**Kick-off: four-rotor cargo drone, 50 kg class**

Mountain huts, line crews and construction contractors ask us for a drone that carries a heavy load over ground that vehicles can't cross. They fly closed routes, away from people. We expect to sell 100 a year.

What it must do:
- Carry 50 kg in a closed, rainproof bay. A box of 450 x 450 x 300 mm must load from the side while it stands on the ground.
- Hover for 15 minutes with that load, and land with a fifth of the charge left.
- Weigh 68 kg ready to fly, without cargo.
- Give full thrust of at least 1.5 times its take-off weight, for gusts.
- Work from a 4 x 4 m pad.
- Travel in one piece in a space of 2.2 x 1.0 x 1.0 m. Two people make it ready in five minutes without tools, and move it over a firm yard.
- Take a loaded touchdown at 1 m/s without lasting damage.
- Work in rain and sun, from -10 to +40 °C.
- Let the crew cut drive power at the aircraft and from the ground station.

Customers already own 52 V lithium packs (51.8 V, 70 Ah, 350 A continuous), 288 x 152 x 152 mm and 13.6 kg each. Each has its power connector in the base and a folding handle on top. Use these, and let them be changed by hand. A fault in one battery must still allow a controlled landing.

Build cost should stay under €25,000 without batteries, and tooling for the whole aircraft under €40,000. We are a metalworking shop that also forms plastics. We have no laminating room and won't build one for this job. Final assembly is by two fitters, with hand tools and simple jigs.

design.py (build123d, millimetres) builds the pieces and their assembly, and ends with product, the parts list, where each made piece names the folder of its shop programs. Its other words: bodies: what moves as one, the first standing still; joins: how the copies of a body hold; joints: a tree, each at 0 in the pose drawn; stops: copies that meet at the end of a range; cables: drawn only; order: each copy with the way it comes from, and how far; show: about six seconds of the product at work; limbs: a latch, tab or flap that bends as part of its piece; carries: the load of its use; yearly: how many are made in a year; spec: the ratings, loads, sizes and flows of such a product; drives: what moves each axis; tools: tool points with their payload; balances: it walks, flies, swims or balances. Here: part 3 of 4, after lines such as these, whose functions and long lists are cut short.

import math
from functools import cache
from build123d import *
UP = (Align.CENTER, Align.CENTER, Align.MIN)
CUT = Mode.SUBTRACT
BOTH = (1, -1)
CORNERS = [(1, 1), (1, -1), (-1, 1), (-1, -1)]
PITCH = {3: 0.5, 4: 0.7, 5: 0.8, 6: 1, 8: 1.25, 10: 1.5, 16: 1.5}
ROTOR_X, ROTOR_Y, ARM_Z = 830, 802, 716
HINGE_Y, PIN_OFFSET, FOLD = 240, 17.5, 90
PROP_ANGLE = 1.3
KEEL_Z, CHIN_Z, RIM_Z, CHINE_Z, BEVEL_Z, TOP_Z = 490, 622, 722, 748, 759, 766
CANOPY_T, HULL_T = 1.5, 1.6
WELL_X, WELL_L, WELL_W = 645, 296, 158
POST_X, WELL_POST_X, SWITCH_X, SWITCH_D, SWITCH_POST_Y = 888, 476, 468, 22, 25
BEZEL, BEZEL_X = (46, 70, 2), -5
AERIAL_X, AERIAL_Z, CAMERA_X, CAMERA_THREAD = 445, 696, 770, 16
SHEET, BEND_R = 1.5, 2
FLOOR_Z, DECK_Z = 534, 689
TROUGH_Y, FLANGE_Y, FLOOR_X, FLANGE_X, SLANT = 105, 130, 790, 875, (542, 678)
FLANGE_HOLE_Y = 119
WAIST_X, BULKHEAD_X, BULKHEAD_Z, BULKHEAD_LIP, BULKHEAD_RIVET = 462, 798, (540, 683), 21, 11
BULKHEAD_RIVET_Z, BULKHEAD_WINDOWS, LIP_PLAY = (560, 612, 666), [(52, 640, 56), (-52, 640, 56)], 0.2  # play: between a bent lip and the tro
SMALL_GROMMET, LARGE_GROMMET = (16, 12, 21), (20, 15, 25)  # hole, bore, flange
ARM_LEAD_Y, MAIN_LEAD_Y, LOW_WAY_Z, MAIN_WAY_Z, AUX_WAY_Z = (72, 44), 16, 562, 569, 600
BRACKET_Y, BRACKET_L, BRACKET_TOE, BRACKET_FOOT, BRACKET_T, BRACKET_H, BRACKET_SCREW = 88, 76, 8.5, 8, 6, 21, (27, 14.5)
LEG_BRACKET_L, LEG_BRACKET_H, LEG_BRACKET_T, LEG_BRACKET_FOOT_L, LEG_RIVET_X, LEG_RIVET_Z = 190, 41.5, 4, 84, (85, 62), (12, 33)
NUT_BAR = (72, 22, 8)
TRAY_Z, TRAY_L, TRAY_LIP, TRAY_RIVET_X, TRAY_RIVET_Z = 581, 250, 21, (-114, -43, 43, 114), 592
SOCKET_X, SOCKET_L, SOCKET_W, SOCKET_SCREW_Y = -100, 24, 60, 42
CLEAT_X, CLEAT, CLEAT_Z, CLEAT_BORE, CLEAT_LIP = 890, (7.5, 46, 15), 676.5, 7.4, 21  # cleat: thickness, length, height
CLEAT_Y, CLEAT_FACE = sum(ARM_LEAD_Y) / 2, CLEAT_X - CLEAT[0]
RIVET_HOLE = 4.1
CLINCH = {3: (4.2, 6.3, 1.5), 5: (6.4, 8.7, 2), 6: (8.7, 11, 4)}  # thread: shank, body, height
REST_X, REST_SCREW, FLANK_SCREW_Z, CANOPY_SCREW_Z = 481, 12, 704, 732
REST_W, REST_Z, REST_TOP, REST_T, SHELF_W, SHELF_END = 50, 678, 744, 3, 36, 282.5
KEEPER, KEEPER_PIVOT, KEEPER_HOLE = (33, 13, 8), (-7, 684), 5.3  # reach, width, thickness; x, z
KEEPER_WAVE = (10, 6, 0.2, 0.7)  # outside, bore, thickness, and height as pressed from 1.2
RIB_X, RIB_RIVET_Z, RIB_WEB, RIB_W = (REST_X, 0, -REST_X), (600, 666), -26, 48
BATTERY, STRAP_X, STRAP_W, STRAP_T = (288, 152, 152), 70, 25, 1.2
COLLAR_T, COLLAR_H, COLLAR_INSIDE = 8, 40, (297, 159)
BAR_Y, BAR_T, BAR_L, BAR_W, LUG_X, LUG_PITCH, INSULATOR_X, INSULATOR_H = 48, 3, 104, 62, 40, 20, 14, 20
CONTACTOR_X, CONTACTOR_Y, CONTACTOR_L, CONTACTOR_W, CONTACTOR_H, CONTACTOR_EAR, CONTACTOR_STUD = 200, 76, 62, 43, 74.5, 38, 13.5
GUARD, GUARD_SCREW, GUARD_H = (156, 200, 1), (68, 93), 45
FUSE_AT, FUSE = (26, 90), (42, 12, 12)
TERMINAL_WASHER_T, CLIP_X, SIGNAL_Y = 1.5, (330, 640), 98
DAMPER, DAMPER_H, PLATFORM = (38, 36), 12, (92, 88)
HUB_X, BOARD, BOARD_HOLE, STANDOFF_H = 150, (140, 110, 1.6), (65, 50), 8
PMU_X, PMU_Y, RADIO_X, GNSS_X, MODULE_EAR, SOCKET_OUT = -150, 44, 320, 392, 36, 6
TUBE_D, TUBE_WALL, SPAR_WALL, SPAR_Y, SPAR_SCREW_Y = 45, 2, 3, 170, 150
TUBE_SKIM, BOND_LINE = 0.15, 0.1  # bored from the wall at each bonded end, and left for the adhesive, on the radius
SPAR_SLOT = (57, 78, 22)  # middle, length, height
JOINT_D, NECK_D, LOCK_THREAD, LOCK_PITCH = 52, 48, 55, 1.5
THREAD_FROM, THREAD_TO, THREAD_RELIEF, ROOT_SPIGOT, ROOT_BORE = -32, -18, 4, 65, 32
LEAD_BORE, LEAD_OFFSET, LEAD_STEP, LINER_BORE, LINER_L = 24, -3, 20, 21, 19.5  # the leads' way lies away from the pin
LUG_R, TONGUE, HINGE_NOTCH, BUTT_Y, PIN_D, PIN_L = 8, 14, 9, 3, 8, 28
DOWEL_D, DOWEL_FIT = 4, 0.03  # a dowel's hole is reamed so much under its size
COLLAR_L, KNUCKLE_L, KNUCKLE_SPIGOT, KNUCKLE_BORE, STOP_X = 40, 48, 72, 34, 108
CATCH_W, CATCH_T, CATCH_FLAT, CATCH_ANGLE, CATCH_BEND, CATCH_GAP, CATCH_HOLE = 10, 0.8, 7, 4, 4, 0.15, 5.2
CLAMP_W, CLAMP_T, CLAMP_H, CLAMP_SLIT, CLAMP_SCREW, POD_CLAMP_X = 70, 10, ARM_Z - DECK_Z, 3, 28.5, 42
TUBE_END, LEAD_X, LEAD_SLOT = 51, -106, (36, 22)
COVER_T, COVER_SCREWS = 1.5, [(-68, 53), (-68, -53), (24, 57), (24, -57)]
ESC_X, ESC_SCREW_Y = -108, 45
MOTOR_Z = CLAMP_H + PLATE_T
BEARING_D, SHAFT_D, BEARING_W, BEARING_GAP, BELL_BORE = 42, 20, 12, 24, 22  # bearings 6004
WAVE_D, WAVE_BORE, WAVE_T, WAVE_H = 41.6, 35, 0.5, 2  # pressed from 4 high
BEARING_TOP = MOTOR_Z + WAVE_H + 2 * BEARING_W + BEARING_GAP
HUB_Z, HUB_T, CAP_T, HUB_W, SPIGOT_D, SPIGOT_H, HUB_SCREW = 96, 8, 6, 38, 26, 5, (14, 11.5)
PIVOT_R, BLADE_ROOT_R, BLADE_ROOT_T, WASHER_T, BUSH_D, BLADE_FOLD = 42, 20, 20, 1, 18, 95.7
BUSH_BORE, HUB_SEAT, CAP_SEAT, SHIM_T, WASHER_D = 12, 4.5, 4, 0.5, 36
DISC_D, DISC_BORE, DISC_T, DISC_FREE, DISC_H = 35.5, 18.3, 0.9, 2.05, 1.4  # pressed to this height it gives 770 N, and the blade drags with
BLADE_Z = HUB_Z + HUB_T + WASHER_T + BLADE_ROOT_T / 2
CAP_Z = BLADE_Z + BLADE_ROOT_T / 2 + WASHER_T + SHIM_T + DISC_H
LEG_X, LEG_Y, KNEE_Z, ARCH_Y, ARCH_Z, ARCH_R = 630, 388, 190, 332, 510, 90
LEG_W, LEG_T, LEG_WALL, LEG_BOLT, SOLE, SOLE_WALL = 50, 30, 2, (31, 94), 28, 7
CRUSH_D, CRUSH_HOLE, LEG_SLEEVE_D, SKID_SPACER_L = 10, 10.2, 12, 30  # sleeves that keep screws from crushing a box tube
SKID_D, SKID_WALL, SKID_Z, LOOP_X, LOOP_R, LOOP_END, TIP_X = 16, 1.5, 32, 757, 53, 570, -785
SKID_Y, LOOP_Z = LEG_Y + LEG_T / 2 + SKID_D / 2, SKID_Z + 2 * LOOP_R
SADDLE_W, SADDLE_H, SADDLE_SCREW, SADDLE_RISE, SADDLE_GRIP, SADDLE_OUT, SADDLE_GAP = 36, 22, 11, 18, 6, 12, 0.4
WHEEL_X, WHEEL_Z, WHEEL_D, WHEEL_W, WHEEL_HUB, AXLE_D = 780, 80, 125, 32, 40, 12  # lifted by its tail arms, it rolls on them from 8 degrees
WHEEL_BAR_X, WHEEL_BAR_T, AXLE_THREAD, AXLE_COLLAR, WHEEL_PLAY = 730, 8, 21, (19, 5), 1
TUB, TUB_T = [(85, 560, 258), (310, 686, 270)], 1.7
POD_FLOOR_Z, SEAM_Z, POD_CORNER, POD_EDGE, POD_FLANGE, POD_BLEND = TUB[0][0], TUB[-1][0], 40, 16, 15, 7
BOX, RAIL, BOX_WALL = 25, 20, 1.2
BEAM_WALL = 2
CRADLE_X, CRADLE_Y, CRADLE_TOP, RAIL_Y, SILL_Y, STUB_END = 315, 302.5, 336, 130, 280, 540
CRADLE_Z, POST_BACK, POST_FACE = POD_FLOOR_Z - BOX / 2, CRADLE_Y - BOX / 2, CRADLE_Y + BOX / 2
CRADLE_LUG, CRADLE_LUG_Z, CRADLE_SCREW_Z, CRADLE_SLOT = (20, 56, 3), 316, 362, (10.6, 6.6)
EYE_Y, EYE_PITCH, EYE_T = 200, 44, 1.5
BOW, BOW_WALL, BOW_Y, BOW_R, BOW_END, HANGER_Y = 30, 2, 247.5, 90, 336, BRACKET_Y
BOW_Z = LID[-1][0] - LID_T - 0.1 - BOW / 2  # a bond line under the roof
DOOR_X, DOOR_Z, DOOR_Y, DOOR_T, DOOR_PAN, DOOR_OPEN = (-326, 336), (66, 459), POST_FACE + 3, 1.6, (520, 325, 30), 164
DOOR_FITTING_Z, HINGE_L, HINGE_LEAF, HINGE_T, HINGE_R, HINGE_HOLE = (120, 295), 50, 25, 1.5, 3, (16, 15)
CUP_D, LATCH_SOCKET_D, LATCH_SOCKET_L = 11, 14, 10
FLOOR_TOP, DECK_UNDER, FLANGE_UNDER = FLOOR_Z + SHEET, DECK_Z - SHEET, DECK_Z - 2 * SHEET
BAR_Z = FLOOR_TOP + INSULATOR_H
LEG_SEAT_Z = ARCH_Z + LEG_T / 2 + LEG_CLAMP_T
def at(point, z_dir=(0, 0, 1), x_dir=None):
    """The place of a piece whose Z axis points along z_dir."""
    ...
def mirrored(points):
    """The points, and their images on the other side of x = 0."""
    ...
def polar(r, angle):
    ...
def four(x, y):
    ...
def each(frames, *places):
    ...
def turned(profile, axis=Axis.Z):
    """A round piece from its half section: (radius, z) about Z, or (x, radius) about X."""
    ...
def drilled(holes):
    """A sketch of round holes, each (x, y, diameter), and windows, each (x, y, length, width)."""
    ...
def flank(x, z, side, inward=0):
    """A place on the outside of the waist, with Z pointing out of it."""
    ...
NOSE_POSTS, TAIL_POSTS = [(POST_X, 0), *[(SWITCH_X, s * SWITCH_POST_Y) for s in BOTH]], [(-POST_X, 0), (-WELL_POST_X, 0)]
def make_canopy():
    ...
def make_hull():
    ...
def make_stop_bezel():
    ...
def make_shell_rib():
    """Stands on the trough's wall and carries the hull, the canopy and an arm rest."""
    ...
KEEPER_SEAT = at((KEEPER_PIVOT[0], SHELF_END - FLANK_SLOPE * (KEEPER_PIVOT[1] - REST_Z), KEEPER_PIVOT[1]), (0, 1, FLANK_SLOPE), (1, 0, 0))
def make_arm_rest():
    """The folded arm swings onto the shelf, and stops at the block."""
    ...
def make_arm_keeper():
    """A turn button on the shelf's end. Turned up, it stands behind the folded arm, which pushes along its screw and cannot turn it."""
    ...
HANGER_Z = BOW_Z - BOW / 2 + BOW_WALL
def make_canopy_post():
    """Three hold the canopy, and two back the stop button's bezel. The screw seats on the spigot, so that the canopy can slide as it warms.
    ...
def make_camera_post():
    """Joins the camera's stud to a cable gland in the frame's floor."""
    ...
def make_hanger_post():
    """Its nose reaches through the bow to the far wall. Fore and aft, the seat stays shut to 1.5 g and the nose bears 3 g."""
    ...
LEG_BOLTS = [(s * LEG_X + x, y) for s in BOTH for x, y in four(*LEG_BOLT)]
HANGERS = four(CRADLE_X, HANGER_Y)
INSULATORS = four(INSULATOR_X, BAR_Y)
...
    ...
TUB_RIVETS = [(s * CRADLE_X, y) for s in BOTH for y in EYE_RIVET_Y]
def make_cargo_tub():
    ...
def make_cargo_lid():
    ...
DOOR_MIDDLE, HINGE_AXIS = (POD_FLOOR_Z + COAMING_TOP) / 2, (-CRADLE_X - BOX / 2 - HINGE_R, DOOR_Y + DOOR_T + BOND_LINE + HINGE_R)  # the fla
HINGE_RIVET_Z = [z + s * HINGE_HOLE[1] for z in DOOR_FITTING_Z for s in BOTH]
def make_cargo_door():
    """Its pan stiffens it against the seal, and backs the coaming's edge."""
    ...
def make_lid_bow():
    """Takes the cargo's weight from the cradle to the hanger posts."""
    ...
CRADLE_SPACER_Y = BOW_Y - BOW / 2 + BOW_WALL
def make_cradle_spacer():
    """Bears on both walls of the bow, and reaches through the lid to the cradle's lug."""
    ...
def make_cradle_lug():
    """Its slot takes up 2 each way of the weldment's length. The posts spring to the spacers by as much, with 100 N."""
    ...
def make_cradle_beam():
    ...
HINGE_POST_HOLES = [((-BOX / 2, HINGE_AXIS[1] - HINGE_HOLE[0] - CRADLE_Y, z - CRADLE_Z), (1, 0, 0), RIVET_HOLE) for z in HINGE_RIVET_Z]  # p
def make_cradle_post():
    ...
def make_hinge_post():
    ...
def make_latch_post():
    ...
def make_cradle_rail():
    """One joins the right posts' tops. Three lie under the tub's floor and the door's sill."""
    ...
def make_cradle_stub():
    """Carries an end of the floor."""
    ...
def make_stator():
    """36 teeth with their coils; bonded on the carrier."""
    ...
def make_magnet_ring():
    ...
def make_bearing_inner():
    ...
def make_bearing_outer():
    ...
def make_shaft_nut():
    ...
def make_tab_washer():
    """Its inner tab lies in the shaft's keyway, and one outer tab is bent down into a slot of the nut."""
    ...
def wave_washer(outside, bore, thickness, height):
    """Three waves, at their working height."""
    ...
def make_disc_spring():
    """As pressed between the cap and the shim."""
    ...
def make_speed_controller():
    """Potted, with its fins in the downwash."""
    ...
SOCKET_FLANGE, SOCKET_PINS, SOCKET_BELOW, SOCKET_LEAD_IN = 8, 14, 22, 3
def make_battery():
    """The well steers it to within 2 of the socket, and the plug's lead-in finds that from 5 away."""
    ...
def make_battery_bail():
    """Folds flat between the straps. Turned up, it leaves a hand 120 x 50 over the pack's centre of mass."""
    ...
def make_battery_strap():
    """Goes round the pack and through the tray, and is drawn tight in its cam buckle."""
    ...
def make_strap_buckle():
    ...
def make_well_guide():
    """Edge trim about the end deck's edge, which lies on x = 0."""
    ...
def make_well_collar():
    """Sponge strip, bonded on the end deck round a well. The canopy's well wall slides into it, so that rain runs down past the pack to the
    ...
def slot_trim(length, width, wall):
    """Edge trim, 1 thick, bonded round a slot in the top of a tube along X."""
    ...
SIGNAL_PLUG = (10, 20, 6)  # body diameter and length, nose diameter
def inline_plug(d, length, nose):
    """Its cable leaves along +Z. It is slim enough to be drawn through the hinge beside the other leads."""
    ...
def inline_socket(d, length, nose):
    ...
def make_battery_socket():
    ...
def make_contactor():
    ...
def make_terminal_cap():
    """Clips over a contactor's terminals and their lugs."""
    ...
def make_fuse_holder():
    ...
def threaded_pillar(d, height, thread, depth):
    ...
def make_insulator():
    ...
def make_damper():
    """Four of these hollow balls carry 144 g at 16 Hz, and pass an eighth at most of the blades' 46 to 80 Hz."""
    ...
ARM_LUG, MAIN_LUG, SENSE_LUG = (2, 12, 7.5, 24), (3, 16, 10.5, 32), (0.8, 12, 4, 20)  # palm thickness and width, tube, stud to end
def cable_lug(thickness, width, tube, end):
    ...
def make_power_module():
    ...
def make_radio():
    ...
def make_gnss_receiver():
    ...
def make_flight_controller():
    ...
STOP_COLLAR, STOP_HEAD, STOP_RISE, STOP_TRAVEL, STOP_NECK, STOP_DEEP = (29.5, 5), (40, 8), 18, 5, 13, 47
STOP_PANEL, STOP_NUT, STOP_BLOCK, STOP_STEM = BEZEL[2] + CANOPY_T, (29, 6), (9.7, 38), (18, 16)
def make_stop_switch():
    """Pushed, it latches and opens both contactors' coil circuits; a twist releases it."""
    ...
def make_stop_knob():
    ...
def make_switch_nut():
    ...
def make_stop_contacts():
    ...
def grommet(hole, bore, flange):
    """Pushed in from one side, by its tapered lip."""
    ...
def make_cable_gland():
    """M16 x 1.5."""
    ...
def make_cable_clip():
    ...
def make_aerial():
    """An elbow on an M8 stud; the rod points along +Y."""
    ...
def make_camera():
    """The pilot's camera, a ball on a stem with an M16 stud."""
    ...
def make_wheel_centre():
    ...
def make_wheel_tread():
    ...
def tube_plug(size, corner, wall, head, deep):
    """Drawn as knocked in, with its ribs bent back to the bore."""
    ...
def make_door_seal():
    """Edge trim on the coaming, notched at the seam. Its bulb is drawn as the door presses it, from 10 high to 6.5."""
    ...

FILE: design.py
def hinge_half(knuckles, bore):
    """A leaf along +X, tangent to its knuckles on the -Y side."""
    with BuildPart() as leaf:
        with Locations((HINGE_R + 0.3, -HINGE_R, 0)):
            Box(HINGE_LEAF - HINGE_R - 0.3, HINGE_T, HINGE_L, align=(Align.MIN, Align.MIN, Align.CENTER))
        with Locations(*[(0, 0, k * HINGE_L / 5) for k in knuckles]):
            Cylinder(HINGE_R, HINGE_L / 5 - 0.1)
            with Locations((0, -HINGE_R, 0)):
                Box(HINGE_R + 0.3, HINGE_T, HINGE_L / 5 - 0.1, align=(Align.MIN, Align.MIN, Align.CENTER))
        Cylinder(HINGE_R - HINGE_T + 0.03 * bore, HINGE_L - 0.1, mode=CUT if bore else Mode.ADD)
        extrude(Plane.XZ * drilled([(HINGE_HOLE[0], s * HINGE_HOLE[1], RIVET_HOLE) for s in BOTH]), amount=HINGE_R, mode=CUT)
    return leaf.part


def make_hinge_leaf():
    return hinge_half((-2, 0, 2), False)


def make_hinge_flap():
    return hinge_half((-1, 1), True)


LATCH_FACE = POST_FACE - DOOR_Y - DOOR_T  # from the door's outside
LATCH_PIN = (2.5, 11, LATCH_FACE - LATCH_SOCKET_L - 1.25)  # diameter, length, place


def make_latch_stud():
    """A quarter turn takes its cross pin over the socket's cam and into a notch, against the spring in its cup."""
    with BuildPart() as stud:
        add(turned([(0, LATCH_PIN[2] - 4), (1.5, LATCH_PIN[2] - 4), (3, LATCH_PIN[2] - 2), (3, 1.5), (6, 1.5), (6, 3.5), (0, 3.5)]))
        with BuildSketch(Plane.YZ), Locations((0, 9)):
            RectangleRounded(24, 12, 4)
        extrude(amount=1.5, both=True)
        with Locations((0, 0, LATCH_PIN[2])):
            Cylinder(LATCH_PIN[0] / 2, LATCH_PIN[1], rotation=(90, 0, 0))
    return stud.part


def make_latch_cup():
    r, seat = CUP_D / 2, LATCH_FACE + 1
    return turned([(3.05, seat), (r - 0.3, seat), (r + 0.4, -DOOR_T), (r, -DOOR_T), (r, 0), (8.5, 0), (7.5, 1.5), (3.05, 1.5)])


def make_latch_socket():
    """Its knurl is 0.08 tight in a reamed hole. Its cam and notch are."""
    r, end = LATCH_SOCKET_D / 2 + 0.04, LATCH_FACE - LATCH_SOCKET_L
    with BuildPart() as socket:
        add(turned([(3.5, end), (r - 0.5, end), (r, end + 0.5), (r, LATCH_FACE), (r + 1.5, LATCH_FACE), (r + 1.5, LATCH_FACE + 1), (3.5, LATCH_FACE + 1)]))
        Box(LATCH_PIN[1] + 1.2, LATCH_PIN[0] + 1, -2 * end, mode=CUT)
    return socket.part


def make_strap_eye():
    """A footman loop for 25 mm webbing, riveted through the tub's floor to a cradle beam."""
    with BuildPart() as eye:
        with BuildSketch():
            SlotCenterToCenter(EYE_PITCH, 14, rotation=90)
        extrude(amount=EYE_T)
        with BuildSketch(Plane.YZ) as bridge:
            Rectangle(28 + 2 * EYE_T, 5 + EYE_T, align=UP[1:])
            fillet(bridge.vertices().group_by(Axis.Y)[-1], 1.5 + EYE_T)
        extrude(amount=7, both=True)
        with BuildSketch(Plane.YZ):
            RectangleRounded(28, 10, 1.5)
        extrude(amount=7, both=True, mode=CUT)
        extrude(drilled([(0, s * EYE_PITCH / 2, RIVET_HOLE) for s in BOTH]), amount=EYE_T, mode=CUT)
    return eye.part


# ---------------------------------------------------------------- Standard parts

def cap_screw(d, length):
    head, key = {3: (5.5, 2.5), 5: (8.5, 4), 6: (10, 5)}[d]
    return socket_head([(head / 2, 0), (head / 2, 0.9 * d), (head / 2 - 0.1 * d, d), (0, d)], d, length, key)


def button_screw(d, length):
    head, high, key = {3: (5.7, 1.65, 2), 5: (9.5, 2.75, 3), 6: (10.5, 3.3, 4), 8: (14, 4.4, 5)}[d]
    return socket_head([(head / 2, 0), (head / 2, 0.15 * high), (0.4 * head, 0.62 * high), (0.24 * head, high), (0, high)], d, length, key)


def socket_head(head, d, length, key):
    with BuildPart() as screw:
        add(turned([(0, -length), (0.4 * d, -length), (d / 2, 0.1 * d - length), (d / 2, 0), *head]))
        with BuildSketch(Plane.XY.offset(head[-1][1])):
            RegularPolygon(key / 2, 6, major_radius=False)
        extrude(amount=-0.55 * head[-1][1], mode=CUT)
    return screw.part


def hex_nut(d, flats, high, collar=0):
    with BuildPart() as nut:
        with BuildSketch():
            RegularPolygon(flats / 2, 6, major_radius=False)
        extrude(amount=high)
        Cylinder(0.46 * flats, high + collar, align=UP)
        Cylinder(d / 2, high + collar, align=UP, mode=CUT)
    return nut.part


def clinch_nut(d):
    shank, body, high = CLINCH[d]
    return turned([(d / 2, -0.9), (shank / 2, -0.9), (shank / 2, 0), (body / 2, 0), (body / 2, high), (d / 2, high)])


def blind_rivet(grip):
    return turned([(0, 1.7), (2.4, 1.45), (4.2, 0.6), (4.2, 0), (2, 0), (2, -grip), (2.9, -grip - 1.2), (2.2, -grip - 4), (0, -grip - 4.6)])


def dowel(d, length):
    return turned([(0, 0), (0.4 * d, 0), (d / 2, 0.1 * d), (d / 2, length - 0.1 * d), (0.4 * d, length), (0, length)])


def make_axle_circlip():
    """It is 11 across when free, and grips the floor of its groove."""
    r = AXLE_GROOVE[1] - 0.1
    with BuildPart() as clip:
        with BuildSketch():
            with Locations((0, 0.36)):
                Circle(r + 1.44)
            with Locations((0, -r)):
                Rectangle(10.1, r + 2)
            Circle(r + 3.3, mode=Mode.INTERSECT)
            Circle(r, mode=CUT)
            Rectangle(3.3, 2 * r, align=(Align.CENTER, Align.MAX), mode=CUT)
            add(drilled(mirrored([(3.35, -6.55, 1.7)])), mode=CUT)
        extrude(amount=1)
    return clip.part


# ---------------------------------------------------------------- Places

HOME, FLIP = Location(), Rot(180, 0, 0)
END = [HOME, Rot(0, 0, 180)]
HINGE = [at((sx * ROTOR_X, sy * HINGE_Y, ARM_Z), (0, 0, sx * sy), (0, sy, 0)) for sx, sy in CORNERS]
POD = [at((sx * ROTOR_X, sy * ROTOR_Y, ARM_Z), x_dir=(0, sy, 0)) for sx, sy in CORNERS]
HAND = [sx * sy for sx, sy in CORNERS]  # 1 turns anticlockwise from above
ROTOR = [Pos(sx * ROTOR_X, sy * ROTOR_Y, ARM_Z) * Rot(0, 0, -sx * sy * PROP_ANGLE) for sx, sy in CORNERS]
PIVOT = [rotor * end * Pos(PIVOT_R, 0, BLADE_Z) for rotor in ROTOR for end in END]
SIDE = {1: HOME, -1: Rot(0, 0, 180)}
SPAR = [Pos(s * ROTOR_X, 0, ARM_Z) * Rot(0, 0, -90 * s) for s in BOTH]
SPAR_CLAMP = [spar * Pos(s * FLANGE_HOLE_Y, 0, 0) for spar in SPAR for s in BOTH]
POD_CLAMP = [pod * Pos(s * POD_CLAMP_X, 0, 0) for pod in POD for s in BOTH]
WELL = [end * Pos(WELL_X, 0, TRAY_Z) for end in END]
STRAPS = each(WELL, *[Pos(s * STRAP_X, 0, 0) for s in BOTH])
REST = [Pos(x, 0, 0) * SIDE[y] for x, y in four(REST_X, 1)]
RIB_NUTS = [(x + dx, FLANK_SCREW_Z, HULL_T) for x in RIB_X for dx in ((REST_SCREW, -REST_SCREW) if x else (0,))] + [(0, CANOPY_SCREW_Z, CANOPY_T)]
BAR = [SIDE[s] * Pos(0, BAR_Y, BAR_Z) for s in BOTH]  # plus, minus
CONTACTOR = [Pos(s * CONTACTOR_X, CONTACTOR_Y, FLOOR_TOP) for s in BOTH]
ON_BARS = lambda terminals: [bar * Pos(x, y, BAR_T) * END[x < 0] for bar in BAR for x, y in terminals]
ON_CONTACTORS = [contactor * end * Pos(CONTACTOR_STUD, 0, CONTACTOR_H) for contactor in CONTACTOR for end in END]
SEATS = [(LEG_X, SKID_Z), (LEG_X, LOOP_Z), (-LEG_X, SKID_Z), (WHEEL_BAR_X, SKID_Z), (WHEEL_BAR_X, LOOP_Z)]
SADDLE = [Pos(x, s * SKID_Y, z) * SIDE[s] * Rot(0, 180 * (z == LOOP_Z), 0) for s in BOTH for x, z in SEATS]
SADDLE_BOLT = lambda seats, y, way: [
    SADDLE[side * len(SEATS) + k] * at((s * SADDLE_SCREW, y - SKID_D / 2, SADDLE_RISE), (0, way, 0)) for side in (0, 1) for k in seats for s in BOTH]
TIP_WAY, TIP_BEND = polar(1, 180 - TIP_ANGLE), polar(LOOP_R, 270 - TIP_ANGLE)
SKID_ENDS = [
    at((LOOP_END, 0, LOOP_Z), (-1, 0, 0)),
    at((TIP_X + TIP_BEND[0], 0, SKID_Z + LOOP_R + TIP_BEND[1]), (TIP_WAY[0], 0, TIP_WAY[1])) * Pos(0, 0, TIP_L)]
SKID = [Pos(0, s * SKID_Y, 0) for s in BOTH]
BAR_FACE = LEG_Y + LEG_T / 2
AXLE = [at((WHEEL_X, s * (BAR_FACE - WHEEL_BAR_T), WHEEL_Z), (0, -s, 0)) for s in BOTH]
PLATFORM_Z = DECK_Z + DAMPER_H
BOARD_Z = DECK_UNDER + STANDOFF_H
BRACKET = [Pos(x, s * BRACKET_Y, FLOOR_TOP) * SIDE[s] for s in BOTH for x in BRACKET_X]
WEBS = [WAIST_X, BULKHEAD_X, -WAIST_X, -BULKHEAD_X]
LARGE_WAYS = [(x, *p) for x in WEBS for p in ARM_WAYS + ([*MAIN_WAYS, AUX_WAY] if abs(x) == WAIST_X else [])]
LEG_BRACKET = [Pos(x, y, FLOOR_TOP) * END[y < 0] for x, y in four(LEG_X, LEG_BOLT[1])]
CLEATS = [Pos(x, y, CLEAT_Z) * END[x < 0] for x, y in four(CLEAT_X, CLEAT_Y)]
SENSE_AT = Pos(*INSULATORS[2], BAR_Z + BAR_T) * Rot(0, 0, 90)
STOP_SEAT = Pos(SWITCH_X, 0, TOP_Z + BEZEL[2])
FLIGHT_SEAT, RADIO_SEAT = Pos(0, 0, PLATFORM_Z + SHEET), Pos(RADIO_X, 0, DECK_Z)
PMU_SEAT, GNSS_SEAT = [Pos(*p, DECK_Z) for p in PMU_AT], [Pos(s * GNSS_X, 0, DECK_Z) for s in BOTH]
ON_TUBE = lambda x, side, over=0: at((x, side * (TUBE_D / 2 + over), 0), (0, side, 0), (1, 0, 0))
CATCH, KEEPER_AT = each(HINGE, ON_TUBE(STOP_X, -1)), each(REST, KEEPER_SEAT)
LINER_X = (LEAD_STEP - LINER_L) / 2
BEARINGS = each(POD, Pos(0, 0, MOTOR_Z + WAVE_H), Pos(0, 0, BEARING_TOP - BEARING_W))
ROOT_TOP = BLADE_ROOT_T / 2 + WASHER_T
LEG_CLAMP = [Pos(x, y, ARCH_Z) for x, y in four(LEG_X, LEG_BOLT[1])]
ON_POSTS = lambda y, z: [at((sx * CRADLE_X, sy * y, z), (0, sy, 0), (1, 0, 0)) for sx, sy in CORNERS]
DOOR_HINGE, DOOR_LATCH = [Pos(*HINGE_AXIS, z) for z in DOOR_FITTING_Z], [at((CRADLE_X, DOOR_Y + DOOR_T, z), (0, 1, 0), (1, 0, 0)) for z in DOOR_FITTING_Z]
UPRIGHT = [Pos(x, y, CRADLE_Z) * END[y < 0] for x, y in four(CRADLE_X, CRADLE_Y)]
RAILS = [*[Pos(0, y, POD_FLOOR_Z - RAIL / 2) for y in (RAIL_Y, -RAIL_Y, SILL_Y)], Pos(0, -CRADLE_Y, CRADLE_TOP - RAIL / 2)]
STUBS = each(END, *RAILS[:2])
RISER = [(816, LOW_WAY_Z), (CLEAT_X, 659)]  # x, z: where the arms' leads come up from under the end deck
SIGNAL_RUN, SIGNAL_Z = [(803, SIGNAL_Y), (866, 27)], 746  # x, y: where their signal cable crosses the spar
MIDWAY = lambda a, b: at((Vector(a) + Vector(b)) / 2, Vector(b) - Vector(a))
SIGNAL_PLUGS = [MIDWAY(*[(sx * x, sy * y, SIGNAL_Z) for x, y in SIGNAL_RUN]) for sx, sy in CORNERS]
TERMINALS = each(ON_BARS(ARM_TERMINALS), Pos(0, 0, ARM_LUG[0])) + each(ON_BARS(MAIN_TERMINALS) + ON_CONTACTORS, Pos(0, 0, MAIN_LUG[0]))


def on(points, z, place=HOME):
    return [Pos(x, y, z) * place for x, y in points]


def through_walls(points, y):
    return [at((x, s * y, z), (0, s, 0)) for s in BOTH for x, z in points]


def copies(piece, places):
    return [place * piece for place in places]


if __name__ == "__main__":
    rivet, m5x8, m5x65, m3x6, m6x8 = blind_rivet(2 * SHEET), button_screw(5, 8), cap_screw(5, 65), button_screw(3, 6), button_screw(6, 8)
    tube_clamp, dowel_4, nut_m5, lock_m5, lock_m6 = make_tube_clamp(), dowel(DOWEL_D, 6), clinch_nut(5), hex_nut(5, 8, 4.7, 1.5), hex_nut(6, 10, 5.2, 1.8)
    assembly = Compound(children=[
        make_canopy(),  # Canopy-1
        make_hull(),  # Hull-1
        make_trough(),  # Trough-1
        make_deck(),  # Deck-1

        *copies(m5x8, on(DECK_SCREWS + SPLICE_SCREWS, DECK_Z)),  # Deck screw
        *copies(make_end_deck(), END),  # End deck
        *copies(make_floor_bracket(), BRACKET),  # Floor bracket
        *copies(m5x8, through_walls(BRACKET_SCREWS, TROUGH_Y)),  # Bracket screw
        *copies(make_leg_bracket(), LEG_BRACKET),  # Leg bracket
        *copies(blind_rivet(SHEET + LEG_BRACKET_T), through_walls(LEG_RIVETS, TROUGH_Y)),  # Bracket rivet
        *copies(make_bulkhead(), each(END, Pos(BULKHEAD_X, 0, 0) * Rot(0, 0, -90))),  # Bulkhead
        *copies(make_waist_bulkhead(), each(END, Pos(WAIST_X, 0, 0) * Rot(0, 0, -90))),  # Waist bulkhead
        *copies(nut_m5, on(SPLICE_SCREWS, FLANGE_UNDER, FLIP)),  # Splice nut
        *copies(grommet(*SMALL_GROMMET), on(DECK_SMALL_WAYS, DECK_Z)),  # Small grommet
        *copies(grommet(*LARGE_GROMMET), [at(p, (p[0], 0, 0)) for p in LARGE_WAYS] + on(DECK_LARGE_WAYS, DECK_Z)),  # Large grommet
        *copies(make_cable_clip(), on([p for x in CLIP_X for p in four(x, SIGNAL_Y)], DECK_Z)),  # Cable clip
        *copies(make_battery_tray(), WELL),  # Battery tray
        *copies(blind_rivet(2 * SHEET + LIP_PLAY), through_walls(BULKHEAD_RIVETS + TRAY_RIVETS, TROUGH_Y)),  # Wall rivet
        *copies(rivet, on(DECK_RIVETS + SPLICE_RIVETS, DECK_Z)),  # Deck rivet
        *copies(rivet, on(SPLICE_RIVETS, FLOOR_Z, FLIP)),  # Floor rivet
        *copies(make_shell_rib(), [Pos(x, 0, 0) * SIDE[s] for s in BOTH for x in RIB_X]),  # Shell rib
        *copies(rivet, through_walls(RIB_RIVETS, TROUGH_Y + SHEET)),  # Rib rivet
        *copies(nut_m5, [flank(x, z, s, wall + SHEET) * FLIP for s in BOTH for x, z, wall in RIB_NUTS]),  # Rib nut
        *copies(nut_m5, on(DECK_SCREWS, FLANGE_UNDER, FLIP) + on(CONTACTOR_SCREWS, FLOOR_Z, FLIP)),  # Frame nut
        *copies(clinch_nut(3), on(MODULE_SCREWS + four(*DAMPER), DECK_UNDER, FLIP)),  # Deck nut
        *copies(make_canopy_post(), on(NOSE_POSTS + TAIL_POSTS, DECK_Z)),  # Canopy post
        *copies(button_screw(5, 12), on(NOSE_POSTS + TAIL_POSTS, DECK_UNDER, FLIP)),  # Post screw
        *copies(ring(20, 5.3, 1.2), on(mirrored([(POST_X, 0)]), TOP_Z)),  # Canopy washer
        *copies(button_screw(5, 12), on(mirrored([(POST_X, 0)]), TOP_Z + 1.2)),  # Canopy screw
        Pos(-WELL_POST_X, 0, TOP_Z) * ring(15, 5.3, 1),  # Well washer-1
        Pos(-WELL_POST_X, 0, TOP_Z + 1) * button_screw(5, 12),  # Well screw-1
        *copies(m5x8, [flank(0, z, s) for z in (FLANK_SCREW_Z, CANOPY_SCREW_Z) for s in BOTH]),  # Flank screw
        *copies(make_arm_rest(), REST),  # Arm rest
        *copies(button_screw(5, 10), each(REST, *[flank(s * REST_SCREW, FLANK_SCREW_Z, 1, -REST_T) for s in BOTH])),  # Rest screw
        *copies(make_arm_keeper(), KEEPER_AT),  # Arm keeper
        *copies(wave_washer(*KEEPER_WAVE), each(KEEPER_AT, Pos(0, 0, KEEPER[2]))),  # Keeper washer
        *copies(button_screw(5, 20), each(KEEPER_AT, Pos(0, 0, KEEPER[2] + KEEPER_WAVE[3]))),  # Keeper screw
        *copies(lock_m5, each(KEEPER_AT, Pos(0, 0, -REST_T) * FLIP)),  # Keeper nut
        *copies(make_battery(), WELL),  # Battery
        *copies(make_battery_socket(), each(WELL, Pos(SOCKET_X, 0, 0))),  # Battery socket
        *copies(m5x8, each(WELL, *on([(SOCKET_X, s * SOCKET_SCREW_Y) for s in BOTH], -SHEET, FLIP))),  # Socket screw
        *copies(make_battery_bail(), WELL),  # Battery bail
        *copies(make_battery_strap(), STRAPS),  # Battery strap
        *copies(make_strap_buckle(), STRAPS),  # Strap buckle
        *copies(make_well_guide(), each(each(WELL, *END), Pos(WELL_OPENING[0] / 2, 0, DECK_Z - TRAY_Z))),  # Well guide
        *copies(make_well_collar(), each(WELL, Pos(0, 0, DECK_Z - TRAY_Z))),  # Well collar
        *copies(make_insulator(), on(INSULATORS, FLOOR_TOP)),  # Insulator
        *copies(make_busbar(), BAR),  # Busbar
        *copies(m6x8, on(INSULATORS, FLOOR_Z, FLIP)),  # Insulator screw
        SENSE_AT * cable_lug(*SENSE_LUG),  # Sense lug-1
        *copies(button_screw(6, 10), [Pos(*p, BAR_Z + BAR_T + SENSE_LUG[0] * (p == INSULATORS[2])) for p in INSULATORS]),  # Busbar screw
        Pos(*FUSE_AT, FLOOR_TOP) * make_fuse_holder(),  # Fuse holder-1
        *copies(threaded_pillar(7, GUARD_H, 3, 8), on(four(*GUARD_SCREW), FLOOR_TOP)),  # Guard pillar
        Pos(0, 0, FLOOR_TOP + GUARD_H) * make_busbar_guard(),  # Busbar guard-1
        *copies(m3x6, on(four(*GUARD_SCREW), FLOOR_Z, FLIP) + on(four(*GUARD_SCREW), FLOOR_TOP + GUARD_H + GUARD[2])),  # Guard screw
        *copies(make_contactor(), CONTACTOR),  # Contactor
        *copies(cap_screw(5, 10), on(CONTACTOR_SCREWS, FLOOR_TOP + 4)),  # Contactor screw
        *copies(make_terminal_cap(), CONTACTOR),  # Terminal cap
        *copies(clinch_nut(6), each(ON_BARS(ARM_TERMINALS + MAIN_TERMINALS), Pos(0, 0, -BAR_T) * FLIP)),  # Busbar nut
        *copies(cable_lug(*ARM_LUG), ON_BARS(ARM_TERMINALS)),  # Arm lug
        *copies(cable_lug(*MAIN_LUG), ON_BARS(MAIN_TERMINALS) + ON_CONTACTORS),  # Main lug
        *copies(ring(14, 6.4, TERMINAL_WASHER_T), TERMINALS),  # Terminal washer
        *copies(button_screw(6, 12), each(TERMINALS, Pos(0, 0, TERMINAL_WASHER_T))),  # Terminal screw
        *copies(make_damper(), on(four(*DAMPER), DECK_Z)),  # Damper
        Pos(0, 0, PLATFORM_Z) * make_avionics_tray(),  # Avionics tray-1
        *copies(m3x6, on(four(*DAMPER), PLATFORM_Z + SHEET)),  # Damper screw
        FLIGHT_SEAT * make_flight_controller(),  # Flight controller-1
        *copies(ring(CLINCH[3][0], 3, STANDOFF_H), on(STANDOFFS, DECK_UNDER)),  # Standoff
        Pos(HUB_X, 0, BOARD_Z) * make_hub_board(),  # Hub board-1
        *copies(m3x6, on(STANDOFFS, BOARD_Z + BOARD[2])),  # Board screw
        *copies(make_power_module(), PMU_SEAT),  # Power module
        RADIO_SEAT * make_radio(),  # Radio-1
        *copies(make_gnss_receiver(), GNSS_SEAT),  # GNSS receiver
        *copies(cap_screw(3, 8), on(MODULE_SCREWS, DECK_Z + 3)),  # Module screw
        Pos(SWITCH_X, 0, TOP_Z) * make_stop_bezel(),  # Stop bezel-1
        STOP_SEAT * make_stop_switch(),  # Stop switch-1
        STOP_SEAT * make_stop_knob(),  # Stop knob-1
        STOP_SEAT * make_switch_nut(),  # Switch nut-1
        STOP_SEAT * Rot(0, 0, 90) * make_stop_contacts(),  # Stop contacts-1
        *copies(make_aerial(), [flank(AERIAL_X, AERIAL_Z, s) * END[1] for s in BOTH]),  # Aerial
        *copies(hex_nut(8, 13, 4), [flank(AERIAL_X, AERIAL_Z, s, HULL_T) * FLIP for s in BOTH]),  # Aerial nut
        Pos(CAMERA_X, 0, KEEL_Z) * make_camera(),  # Camera-1
        Pos(CAMERA_X, 0, KEEL_Z + HULL_T) * make_camera_post(),  # Camera post-1
        Pos(CAMERA_X, 0, FLOOR_TOP) * make_cable_gland(),  # Cable gland-1
        *copies(make_spar(), SPAR),  # Spar
        *copies(slot_trim(*SPAR_SLOT[1:], SPAR_WALL), each(SPAR, *on(mirrored([(SPAR_SLOT[0], 0)]), 0, Rot(-90, 0, 0)))),  # Spar trim
        *copies(make_lead_cleat(), each(CLEATS, *END[::-1])),  # Lead cleat
        *copies(nut_m5, each(CLEATS, at((-CLEAT[0] - SHEET, 0, 0), (-1, 0, 0)))),  # Cleat nut
        *copies(button_screw(5, 20), each(CLEATS, at((CLEAT[0], 0, 0), (1, 0, 0)))),  # Cleat screw
        *copies(inline_socket(*SIGNAL_PLUG), SIGNAL_PLUGS),  # Signal socket
        *copies(inline_plug(*SIGNAL_PLUG), SIGNAL_PLUGS),  # Signal plug
        *copies(tube_clamp, SPAR_CLAMP + POD_CLAMP),  # Tube clamp
        *copies(dowel_4, each(SPAR_CLAMP[::2] + POD_CLAMP[::2], ON_TUBE(0, -1, 0.1 - SPAR_WALL))),  # Clamp dowel
        *copies(make_nut_bar(), on(four(ROTOR_X, FLANGE_HOLE_Y), FLANGE_UNDER - NUT_BAR[2])),  # Nut bar
        *copies(m5x65, on(SPAR_SCREWS, ARM_Z + CLAMP_H)),  # Spar screw
        *copies(make_arm_root(), HINGE),  # Arm root
        *copies(m5x8, each(HINGE, *[ON_TUBE(SPAR_SCREW_Y - HINGE_Y, s) for s in BOTH])),  # Root screw
        *copies(dowel(PIN_D, PIN_L), each(HINGE, Pos(0, PIN_OFFSET, -PIN_L / 2))),  # Hinge pin
        *copies(make_arm_knuckle(), HINGE),  # Arm knuckle
        *copies(make_lead_liner(), each(HINGE, *[at((s * LINER_X, LEAD_OFFSET, 0), (s, 0, 0)) for s in BOTH])),  # Lead liner
        *copies(make_lock_sleeve(), HINGE),  # Lock sleeve
        *copies(make_lock_catch(), CATCH),  # Lock catch
        *copies(make_arm_tube(), POD),  # Arm tube
        *copies(slot_trim(*LEAD_SLOT, TUBE_WALL), each(POD, Pos(LEAD_X, 0, 0))),  # Tube trim
        *copies(m5x8, each(HINGE, ON_TUBE(STOP_X, 1), ON_TUBE(STOP_X, -1, CATCH_T))),  # Knuckle screw
        *copies(m5x65, each(POD, *on(POD_SCREWS, -CLAMP_H, FLIP))),  # Pod screw
        *copies(make_pod_plate(), POD),  # Pod plate
        *copies(make_pod_cover(), POD),  # Pod cover
        *copies(cap_screw(3, 6), each(POD, *on(COVER_SCREWS, CLAMP_H - COVER_SEAT, FLIP))),  # Cover screw
        *copies(make_speed_controller(), each(POD, Pos(ESC_X, 0, 0))),  # Speed controller
        *copies(cap_screw(3, 8), each(POD, *on([(ESC_X, s * ESC_SCREW_Y) for s in BOTH], CLAMP_H, FLIP))),  # Controller screw
        *copies(make_stator_carrier(), POD),  # Stator carrier
        *copies(make_stator(), POD),  # Stator
        *copies(make_bearing_outer(), BEARINGS),  # Bearing outer
        *copies(make_bearing_inner(), BEARINGS),  # Bearing inner
        *copies(wave_washer(WAVE_D, WAVE_BORE, WAVE_T, WAVE_H), each(POD, Pos(0, 0, MOTOR_Z))),  # Wave washer
        *copies(ring(28, SHAFT_D + 0.1, WAVE_H), each(POD, Pos(0, 0, MOTOR_Z))),  # Support ring
        *copies(make_inner_spacer(), each(BEARINGS[::2], Pos(0, 0, BEARING_W))),  # Inner spacer
        *copies(make_bell_spacer(), each(POD, Pos(0, 0, BEARING_TOP))),  # Bell spacer
        *copies(make_motor_shaft(), ROTOR),  # Motor shaft
        *copies(make_tab_washer(), each(ROTOR, Pos(0, 0, MOTOR_Z - 1))),  # Tab washer
        *copies(make_shaft_nut(), each(ROTOR, Pos(0, 0, SHAFT_END))),  # Shaft nut
        *copies(make_motor_bell(), ROTOR),  # Motor bell
        *copies(make_magnet_ring(), ROTOR),  # Magnet ring
        *copies(make_propeller_hub(), ROTOR),  # Propeller hub
        *copies(make_hub_cap(), ROTOR),  # Hub cap
        *copies(button_screw(5, 50), each(ROTOR, *on(four(*HUB_SCREW), CAP_Z + CAP_T))),  # Hub screw
        *copies(make_blade_ccw(), [p for k, p in enumerate(PIVOT) if HAND[k // 2] > 0]),  # Blade CCW
        *copies(make_blade_cw(), [p for k, p in enumerate(PIVOT) if HAND[k // 2] < 0]),  # Blade CW
        *copies(ring(WASHER_D, BUSH_D + 0.2, WASHER_T), each(PIVOT, Pos(0, 0, -ROOT_TOP), Pos(0, 0, BLADE_ROOT_T / 2))),  # Blade washer
        *copies(ring(WASHER_D, BUSH_D + 0.2, SHIM_T), each(PIVOT, Pos(0, 0, ROOT_TOP))),  # Blade shim
        *copies(make_disc_spring(), each(PIVOT, Pos(0, 0, ROOT_TOP + SHIM_T))),  # Disc spring
        *copies(make_blade_bush(), each(PIVOT, Pos(0, 0, BUSH_Z - BLADE_Z))),  # Blade bush
        *copies(button_screw(6, 50), each(PIVOT, Pos(0, 0, CAP_Z + CAP_T - BLADE_Z))),  # Blade screw
        *copies(lock_m6, each(PIVOT, Pos(0, 0, HUB_Z - BLADE_Z) * FLIP)),  # Blade nut
        *copies(make_leg_arch(), on(mirrored([(LEG_X, 0)]), 0)),  # Leg arch
        *copies(make_leg_sleeve(), on(LEG_BOLTS, LEG_SEAT_Z)),  # Leg sleeve
        *copies(make_leg_clamp(), LEG_CLAMP + each(LEG_CLAMP, FLIP)),  # Leg clamp
        *copies(cap_screw(6, 55), on(LEG_BOLTS, 2 * ARCH_Z - LEG_SEAT_Z, FLIP)),  # Leg screw
        *copies(make_foot(), [Pos(x, y, 0) * END[y < 0] for x, y in four(LEG_X, LEG_Y)]),  # Foot
        *copies(make_skid(), SKID),  # Skid
        *copies(tube_plug(SKID_D, 0, SKID_WALL, 3, 11), each(SKID, *SKID_ENDS)),  # Skid plug
        *copies(make_skid_clamp(), SADDLE),  # Skid clamp
        *copies(cap_screw(5, 45), SADDLE_BOLT((0, 1, 2), SADDLE_GRIP, 1)),  # Skid screw
        *copies(ring(CRUSH_D, 5.3, SKID_SPACER_L), SADDLE_BOLT((0, 1, 2), -LEG_WALL, -1)),  # Skid spacer
        *copies(lock_m5, SADDLE_BOLT((0, 1, 2), -LEG_WALL - SKID_SPACER_L, -1)),  # Skid nut
        *copies(make_wheel_bar(), [Pos(WHEEL_BAR_X, s * (BAR_FACE - WHEEL_BAR_T / 2), 0) for s in BOTH]),  # Wheel bar
        *copies(cap_screw(5, 14), SADDLE_BOLT((3, 4), SADDLE_GRIP, 1)),  # Wheel bar screw
        *copies(make_wheel_axle(), AXLE),  # Wheel axle
        *copies(hex_nut(10, 16, 8.4, 3), each(AXLE, Pos(0, 0, -WHEEL_BAR_T) * FLIP)),  # Axle nut
        *copies(make_wheel_centre(), each(AXLE, Pos(0, 0, AXLE_COLLAR[1] + WHEEL_PLAY / 2))),  # Wheel centre
        *copies(make_wheel_tread(), each(AXLE, Pos(0, 0, AXLE_COLLAR[1] + WHEEL_PLAY / 2))),  # Wheel tread
        *copies(ring(18, AXLE_D, AXLE_SHIM_T), each(AXLE, Pos(0, 0, AXLE_CLIP - AXLE_SHIM_T))),  # Axle shim
        *copies(make_axle_circlip(), each(AXLE, Pos(0, 0, AXLE_CLIP))),  # Axle circlip
        *copies(make_hanger_post(), on(HANGERS, HANGER_Z)),  # Hanger post
        *copies(button_screw(8, 25), on(HANGERS, FLOOR_TOP + BRACKET_FOOT)),  # Hanger screw
        make_cargo_lid(),  # Cargo lid-1
        *copies(make_lid_bow(), on(mirrored([(CRADLE_X, 0)]), 0)),  # Lid bow
        *copies(cap_screw(6, 16), on(HANGERS, BOW_Z - BOW / 2, FLIP)),  # Bow screw
        *copies(make_cradle_spacer(), ON_POSTS(CRADLE_SPACER_Y, CRADLE_SCREW_Z)),  # Cradle spacer
        *copies(button_screw(6, 16), each(ON_POSTS(BOW_Y - BOW / 2, CRADLE_SCREW_Z), FLIP)),  # Spacer screw
        make_cargo_tub(),  # Cargo tub-1
        *copies(make_cradle_beam(), on(mirrored([(CRADLE_X, 0)]), CRADLE_Z)),  # Cradle beam
        *copies(make_cradle_post(), UPRIGHT[1::2]),  # Cradle post
        UPRIGHT[0] * make_latch_post(),  # Latch post-1
        UPRIGHT[2] * make_hinge_post(),  # Hinge post-1
        *copies(tube_plug(BOX, BOX_WALL + BOX_INSIDE_R, BOX_WALL, 4, 13), on(four(CRADLE_X, CRADLE_Y), CRADLE_TOP)),  # Post plug
        *copies(make_cradle_lug(), [Pos(x, y, CRADLE_SCREW_Z) * END[y < 0] * Rot(90, 0, 0) for x, y in four(CRADLE_X, POST_BACK)]),  # Cradle lug
        *copies(ring(18, 6.4, 1.6), ON_POSTS(POST_BACK, CRADLE_SCREW_Z)),  # Cradle washer
        *copies(button_screw(6, 16), ON_POSTS(POST_BACK + 1.6, CRADLE_SCREW_Z)),  # Cradle screw
        *copies(make_cradle_rail(), RAILS),  # Cradle rail
        *copies(make_cradle_stub(), STUBS),  # Cradle stub
        *copies(tube_plug(RAIL, BOX_WALL + BOX_INSIDE_R, BOX_WALL, 4, 11), each(STUBS, at((STUB_END, 0, 0), (1, 0, 0), (0, 1, 0)))),  # Stub plug
        *copies(make_strap_eye(), on(four(CRADLE_X, EYE_Y), POD_FLOOR_Z + TUB_T)),  # Strap eye
        *copies(blind_rivet(EYE_T + TUB_T + BEAM_WALL), on(TUB_RIVETS, POD_FLOOR_Z + TUB_T + EYE_T)),  # Tub rivet
        make_door_seal(),  # Door seal-1
        at((0, DOOR_Y, DOOR_MIDDLE), (0, 1, 0), (1, 0, 0)) * make_cargo_door(),  # Cargo door-1
        *copies(make_hinge_leaf(), each(DOOR_HINGE, Rot(0, 0, -90) * FLIP)),  # Hinge leaf
        *copies(make_hinge_flap(), DOOR_HINGE),  # Hinge flap
        *copies(blind_rivet(DOOR_T + BOND_LINE + HINGE_T), [at((HINGE_AXIS[0] + HINGE_HOLE[0], DOOR_Y, z), (0, -1, 0)) for z in HINGE_RIVET_Z]),  # Door rivet
        *copies(blind_rivet(HINGE_T + BOX_WALL), [UPRIGHT[2] * at(p, (-1, 0, 0)) * Pos(0, 0, HINGE_T) for p, *_ in HINGE_POST_HOLES]),  # Hinge rivet
        *copies(make_latch_socket(), DOOR_LATCH),  # Latch socket
        *copies(make_latch_cup(), DOOR_LATCH),  # Latch cup

        *copies(make_latch_stud(), DOOR_LATCH),  # Latch stud
    ])


# ---------------------------------------------------------------- Product

RED, GREY, BLACK = "#e0262f plastic", "#4a4b4d plastic", "#1c1c1e plastic"
ANODISED, PAINTED, BARE = "#202022 anodised aluminium", "#38393b paint", "aluminium"
SHEET_ALLOY, BAR_ALLOY, STRONG_ALLOY = "aluminium 5052-H32", "aluminium 6061-T6", "aluminium 7075-T6"


def made(name, material, finish, *threads):
    return {name: {"folder": name.lower().replace(" ", "_"), "material": material, "finish": finish, **({"threads": list(threads)} if threads else {})}}


def unit(name, sold_as, material, finish, grams, *threads):
    return {name: {"bought": sold_as, "material": material, "finish": finish, "grams": grams, **({"threads": list(threads)} if threads else {})}}


def springy(entries):
    return {name: {**entry, "flexible": True} for name, entry in entries.items()}


def thread(d, start, end, male=False, pitch=None):
    return {"male": male, "d": d, "pitch": pitch or PITCH[d], "from": list(start), "to": list(end)}


def standard(sold_as, *names, finish="stainless steel"):
    return {name: {"bought": sold_as, "finish": finish} for name in names}


MOTOR = "frameless brushless outrunner motor 13026, 60 KV, 14S, 22 N m, 43 N m peak"
RIVET, STEEL_RIVET = "blind rivet 4 x 8, dome, aluminium, grip 3 to 5", "steel blind rivet 4 x {}, dome, zinc steel, grip {}"
WHEEL = "solid wheel 125 x 32, bore 12, plain bearing, rubber, 90 kg"
STOP = "emergency stop button 22 mm, low 40 mm head, twist release, 2 NC, IP65"
PACK = "lithium battery pack 14S 51.8 V 70 Ah 5C, 10C peak, IP65, with BMS protection on CAN, thermistor, fuse and a 5 A fused auxiliary output"
SIGNAL, DOOR_HINGE_UNIT = "round M8 connector, 3 pole, keyed, screw locking, IP67", "butt hinge 50 x 50 x 1.5, opens 270 degrees, stainless"
LATCH = "quarter-turn fastener, 6 mm wing stud in a snap-in spring cup, self-locking, stainless, 700 N"
STRAP = "tie-down strap of polyester webbing 25 x 1.2 with cam buckle, 250 daN"
DARK = "blackened steel"

# Screws that have no lock nut or spring washer are set with medium threadlocker, and steel rivets with jointing compound.
pieces = {
    **made("Canopy", "ASA", RED), **made("Hull", "ASA", RED), **made("Cargo lid", "ASA", GREY), **made("Cargo tub", "ASA", GREY), **made("Cargo door", "ASA", GREY),
    **made("Trough", SHEET_ALLOY, BARE), **made("Deck", SHEET_ALLOY, BARE), **made("End deck", SHEET_ALLOY, ANODISED),
    **made("Floor bracket", BAR_ALLOY, BARE), **made("Nut bar", BAR_ALLOY, BARE), **made("Bulkhead", SHEET_ALLOY, BARE), **made("Battery tray", SHEET_ALLOY, BARE),
    **made("Waist bulkhead", SHEET_ALLOY, BARE), **made("Stop bezel", "acetal (POM)", BLACK), **made("Arm keeper", "acetal (POM)", BLACK),
    **made("Avionics tray", SHEET_ALLOY, BARE), **made("Busbar", "copper", "tin"), **made("Hub board", "FR4", "green"),
    **made("Leg bracket", BAR_ALLOY, BARE), **made("Lead cleat", "acetal (POM)", BLACK), **made("Busbar guard", "PC V0", "clear"),
    **made("Shell rib", SHEET_ALLOY, BARE), **made("Arm rest", "PA6-GF30", BLACK), **made("Pod cover", "PA6-GF30", BLACK), **made("Skid clamp", BAR_ALLOY, ANODISED),
    **made("Foot", "rubber EPDM", "black rubber"), **made("Leg sleeve", BAR_ALLOY, BARE), **made("Leg clamp", STRONG_ALLOY, ANODISED),
    **made("Canopy post", BAR_ALLOY, BARE), **made("Camera post", BAR_ALLOY, BARE), **made("Hanger post", BAR_ALLOY, ANODISED),
    **made("Spar", BAR_ALLOY, ANODISED), **made("Tube clamp", BAR_ALLOY, ANODISED), **made("Arm tube", BAR_ALLOY, ANODISED),
    **made("Arm root", STRONG_ALLOY, ANODISED, thread(LOCK_THREAD, (THREAD_FROM, 0, 0), (THREAD_TO + 1, 0, 0), True, LOCK_PITCH)),
    **made("Arm knuckle", STRONG_ALLOY, ANODISED), **made("Lead liner", "acetal (POM)", BLACK), **springy(made("Lock catch", "stainless spring steel 301", "stainless steel")),
    **made("Lock sleeve", STRONG_ALLOY, ANODISED, thread(LOCK_THREAD, (THREAD_FROM, 0, 0), (THREAD_TO, 0, 0), False, LOCK_PITCH)),
    **made("Pod plate", SHEET_ALLOY, ANODISED), **made("Stator carrier", BAR_ALLOY, ANODISED), **made("Motor bell", BAR_ALLOY, ANODISED),
    **made("Motor shaft", "stainless steel 303", "stainless steel"),
    **made("Inner spacer", STRONG_ALLOY, BARE), **made("Bell spacer", STRONG_ALLOY, BARE),
    **made("Propeller hub", STRONG_ALLOY, ANODISED), **made("Hub cap", STRONG_ALLOY, ANODISED), **made("Blade bush", "stainless steel 303", "stainless steel"),
    **made("Leg arch", BAR_ALLOY, PAINTED), **made("Skid", BAR_ALLOY, PAINTED), **made("Wheel bar", BAR_ALLOY, ANODISED), **made("Wheel axle", "stainless steel 303", "stainless steel"),
    **made("Lid bow", BAR_ALLOY, BARE), **made("Cradle beam", BAR_ALLOY, PAINTED), **made("Cradle post", BAR_ALLOY, PAINTED), **made("Cradle rail", BAR_ALLOY, PAINTED),
    **made("Cradle stub", BAR_ALLOY, PAINTED), **made("Hinge post", BAR_ALLOY, PAINTED), **made("Latch post", BAR_ALLOY, PAINTED), **made("Cradle lug", BAR_ALLOY, PAINTED),
    **made("Cradle spacer", BAR_ALLOY, ANODISED),
    **{name: entry for hand in ("CCW", "CW") for name, entry in unit(
        f"Blade {hand}", f"folding propeller blade for 61 inch, {hand}, eye {BUSH_D} x {BLADE_ROOT_T}, 2600 rpm", "carbon-epoxy laminate", "#3c3d40 plastic", 303).items()},
    **unit("Stator", MOTOR, "electrical steel and copper", "copper", 1450), **unit("Magnet ring", MOTOR, "steel and NdFeB", "steel", 450),
    **standard("BEARING 6004", "Bearing outer", "Bearing inner", finish="steel"),
    **unit("Shaft nut", "bearing lock nut KM4, M20 x 1", "steel", "steel", 19, thread(SHAFT_D, (0, 0, 0), (0, 0, 6), pitch=1)),
    **unit("Tab washer", "bearing lock washer MB4, 20 x 36 x 1", "steel", "steel", 3.5),  # its outer tab is bent only when the nut is tight
    **unit("Speed controller", "brushless speed controller 14S 63 V, 150 A, 300 A peak, sensorless, PWM input and telemetry, IP67", "aluminium", ANODISED, 320,
           *[thread(3, (0, s * ESC_SCREW_Y, MOTOR_Z), (0, s * ESC_SCREW_Y, MOTOR_Z + 8)) for s in BOTH]),
    **unit("Battery", PACK, "cased cells", "#55575a plastic", 13600), **unit("Battery bail", PACK, "aluminium", ANODISED, 40),
    **unit("Battery strap", STRAP, "fabric", "black fabric", 17), **unit("Strap buckle", STRAP, "aluminium", ANODISED, 18),
    **unit("Well guide", "edge trim for 1.5 mm sheet, cut to length", "PVC", BLACK, 2),
    **unit("Spar trim", "edge trim, angle 4 x 5 x 1, cut to length", "rubber EPDM", "black rubber", 2), **unit("Tube trim", "edge trim, angle 4 x 4 x 1, cut to length", "rubber EPDM", "black rubber", 1),
    **unit("Well collar", f"closed-cell EPDM sponge strip {COLLAR_T} x {COLLAR_H}, cut to length", "foam", "black rubber", 38),
    **unit("Door seal", "edge trim with 10 mm soft EPDM sponge bulb on top, for 1 to 2 mm, cut to length", "rubber EPDM", "black rubber", 125),
    **unit("Signal plug", SIGNAL, "TPU", BLACK, 3), **unit("Signal socket", SIGNAL, "TPU", BLACK, 3),
    **unit("Battery socket", "blind-mate battery connector 100 V 300 A, 600 A peak, with auxiliary pins", "PA6-GF30", "yellow plastic", 90,
           *[thread(5, (0, s * SOCKET_SCREW_Y, 0), (0, s * SOCKET_SCREW_Y, SOCKET_FLANGE)) for s in BOTH]),
    **unit("Contactor", "sealed DC contactor 300 A, 900 A for 30 s, coil 12 V 0.5 A, with auxiliary contact", "PBT", BLACK, 370,
           *[thread(6, (s * CONTACTOR_STUD, 0, CONTACTOR_H), (s * CONTACTOR_STUD, 0, CONTACTOR_H - 10)) for s in BOTH]),
    **unit("Insulator", "busbar insulator 20 x 20, M6", "polyester", "red plastic", 14, thread(6, (0, 0, 0), (0, 0, 8)), thread(6, (0, 0, INSULATOR_H), (0, 0, INSULATOR_H - 8))),
    **unit("Arm lug", "tube cable lug 16 mm2, M6", "copper, tinned", "tin", 5), **unit("Main lug", "tube cable lug 35 mm2, M6", "copper, tinned", "tin", 12),
    **unit("Sense lug", "insulated ring terminal 0.5 mm2, M6", "copper, tinned", "tin", 1), **unit("Terminal cap", "clip-on terminal cover for the contactor", "PA6 V0", BLACK, 16),
    **unit("Fuse holder", "sealed in-line fuse holder with adhesive base, fuse 5 x 20, 2 A 125 V DC, breaks 10 kA", "PA6 V0", BLACK, 8),
    **unit("Guard pillar", f"nylon spacer 7 x {GUARD_H}, M3 at both ends", "PA6", BLACK, 1.8, thread(3, (0, 0, 0), (0, 0, 8)), thread(3, (0, 0, GUARD_H), (0, 0, GUARD_H - 8))),
    **unit("Damper", "hollow silicone vibration isolator 11 x 12, M3 stud and tapped hole, 0.35 N/mm, for 25 to 60 g", "silicone and steel", "black rubber", 3,
           thread(3, (0, 0, 0), (0, 0, -5), True), thread(3, (0, 0, DAMPER_H), (0, 0, DAMPER_H - 5.5))),
    **unit("Flight controller", "flight controller 5 V 5 W, two supply inputs, with triple IMU, barometer and compass", "aluminium", "grey paint", 110),
    **unit("Power module", "DC-DC power module 24 to 72 V in, 12 V 8 A and 5 V 3 A out, fused input", "aluminium", ANODISED, 120),
    **unit("Radio", "data and video radio 12 V 15 W, 15 km, with a switched output and a second, hand-held ground unit that works it", "aluminium", ANODISED, 130),
    **unit("GNSS receiver", "RTK GNSS receiver with antenna, 5 V 1 W, CAN with 120 ohm termination", "ABS", "white plastic", 55),
    **unit("Stop switch", STOP, "PA6", BLACK, 14, thread(SWITCH_D, (0, 0, -STOP_NECK), (0, 0, -0.5), True, 1.5)), **unit("Stop knob", STOP, "PA6", BLACK, 14),
    **unit("Switch nut", STOP, "PA6", BLACK, 4, thread(SWITCH_D, (0, 0, -STOP_PANEL), (0, 0, -STOP_PANEL - STOP_NUT[1]), pitch=1.5)),
    **unit("Stop contacts", STOP, "PA6", "grey plastic", 17),
    **{f"{size} grommet": {"bought": f"rubber grommet for a {hole} mm hole, {hole} x {bore}, 1.5 mm panel", "material": "rubber", "finish": "black rubber", "grams": grams, "flexible": True}
       for size, (hole, bore, _), grams in (("Small", SMALL_GROMMET, 0.9), ("Large", LARGE_GROMMET, 1.4))},
    **unit("Cable clip", "self-adhesive cable clip for 4 mm", "PA6", BLACK, 0.5), **standard("GLAND M16", "Cable gland", finish=BLACK),
    **unit("Terminal washer", "conical spring washer DIN 6796 M6, 14 x 1.5, drawn flat", "spring steel", "zinc steel", 1.4),
    **unit("Hinge pin", f"hardened dowel pin {PIN_D} m6 x {PIN_L}, martensitic stainless, ISO 8734", "stainless steel 420", "stainless steel", 11),
    **unit("Aerial", "elbow stub aerial 1.4 GHz, M8 stud", "TPU", BLACK, 25, thread(8, (0, 0, 0), (0, 0, -9), True)),
    **unit("Camera", "ball camera 12 V 4 W, M16 stud", "ABS", BLACK, 220, thread(CAMERA_THREAD, (0, 0, 0), (0, 0, 10), True)),
    **unit("Wheel centre", WHEEL, "PA6", "#38393b plastic", 130), **unit("Wheel tread", WHEEL, "rubber", "black rubber", 177),
    **unit("Hinge leaf", DOOR_HINGE_UNIT, "stainless steel 304", "stainless steel", 21), **unit("Hinge flap", DOOR_HINGE_UNIT, "stainless steel 304", "stainless steel", 16),
    **unit("Latch stud", LATCH, "stainless steel 304", "stainless steel", 12), **unit("Latch cup", LATCH, "stainless steel 304", "stainless steel", 4),
    **unit("Latch socket", f"knurled press-in receptacle for a 6 mm quarter-turn stud, hole {LATCH_SOCKET_D}", "stainless steel 304", "stainless steel", 9),
    **unit("Strap eye", "footman loop for 25 mm webbing, holes 4.1 at 44, stainless", "stainless steel 304", "stainless steel", 10),
    **springy(unit("Wave washer", f"wave spring washer for bearing 6004, {WAVE_D} x {WAVE_BORE} x {WAVE_T}, 75 N", "spring steel", "bright steel", 1.6)),
    **springy(unit("Disc spring", f"disc spring DIN 2093 C, {DISC_D} x {DISC_BORE} x {DISC_T}, {DISC_FREE} high when free, 830 N", "spring steel 51CrV4", DARK, 5.1)),
    **unit("Support ring", "shim ring 20 x 28 x 2, steel, DIN 988", "steel", "steel", 4.7), **unit("Axle shim", "shim ring 12 x 18 x 1, steel, DIN 988", "steel", "steel", 1.1),
    **unit("Blade shim", "shim washer 18.2 x 36 x 0.5, hard stainless", "stainless steel", "stainless steel", 3),
    **springy(unit("Axle circlip", "shaft circlip DIN 471 12 x 1, groove 11.5 x 1.1", "spring steel", DARK, 0.5)),
    **unit("Well washer", "large or penny washer ISO7093 M5, 15 x 1, zinc steel", "mild steel", DARK, 1.2),
    **unit("Cradle washer", "large or penny washer ISO7093 M6, 18 x 1.6, zinc steel", "mild steel", DARK, 2.8),
    **unit("Blade washer", "acetal thrust washer 18.2 x 36 x 1", "acetal (POM)", BLACK, 1.1),
    **unit("Canopy washer", "large or penny washer M5, 20 x 1.2, zinc steel", "mild steel", "zinc steel", 2.75),
    **unit("Skid plug", "ribbed tube end plug for tube dia. 16 x 1-2", "polyethylene", BLACK, 1), **unit("Post plug", "ribbed tube end plug for tube 25 x 25 x 1-2.5", "polyethylene", BLACK, 3.7),
    **unit("Stub plug", "ribbed tube end plug for tube 20 x 20 x 1-2", "polyethylene", BLACK, 2.4),
    **unit("Skid spacer", f"aluminium spacer {CRUSH_D} x {SKID_SPACER_L}, plain, for M5", "aluminium", ANODISED, 4.6),
    "Rib rivet": {"bought": RIVET, "material": "aluminium", "finish": BARE, "grams": 0.7, "set": True},
    **{f"{place} rivet": {"bought": STEEL_RIVET.format(*size), "material": "mild steel", "finish": "zinc steel", "grams": 1.3, "set": True}
       for places, size in ((("Wall", "Deck", "Floor", "Door", "Hinge"), (8, "2.5 to 4.5")), (("Tub", "Bracket"), (10, "4 to 6.5"))) for place in places},
    **standard("CLINCH M6", "Busbar nut"), **standard("CLINCH M5", "Frame nut", "Rib nut", "Splice nut", "Cleat nut"), **standard("CLINCH M3", "Deck nut"), **standard("STANDOFF M3x8", "Standoff"),
    **standard("ISO7380 M3x6", "Damper screw", "Board screw", "Guard screw"), **standard("ISO4762 M3x8", "Module screw", "Controller screw"), **standard("ISO4762 M3x6", "Cover screw"),
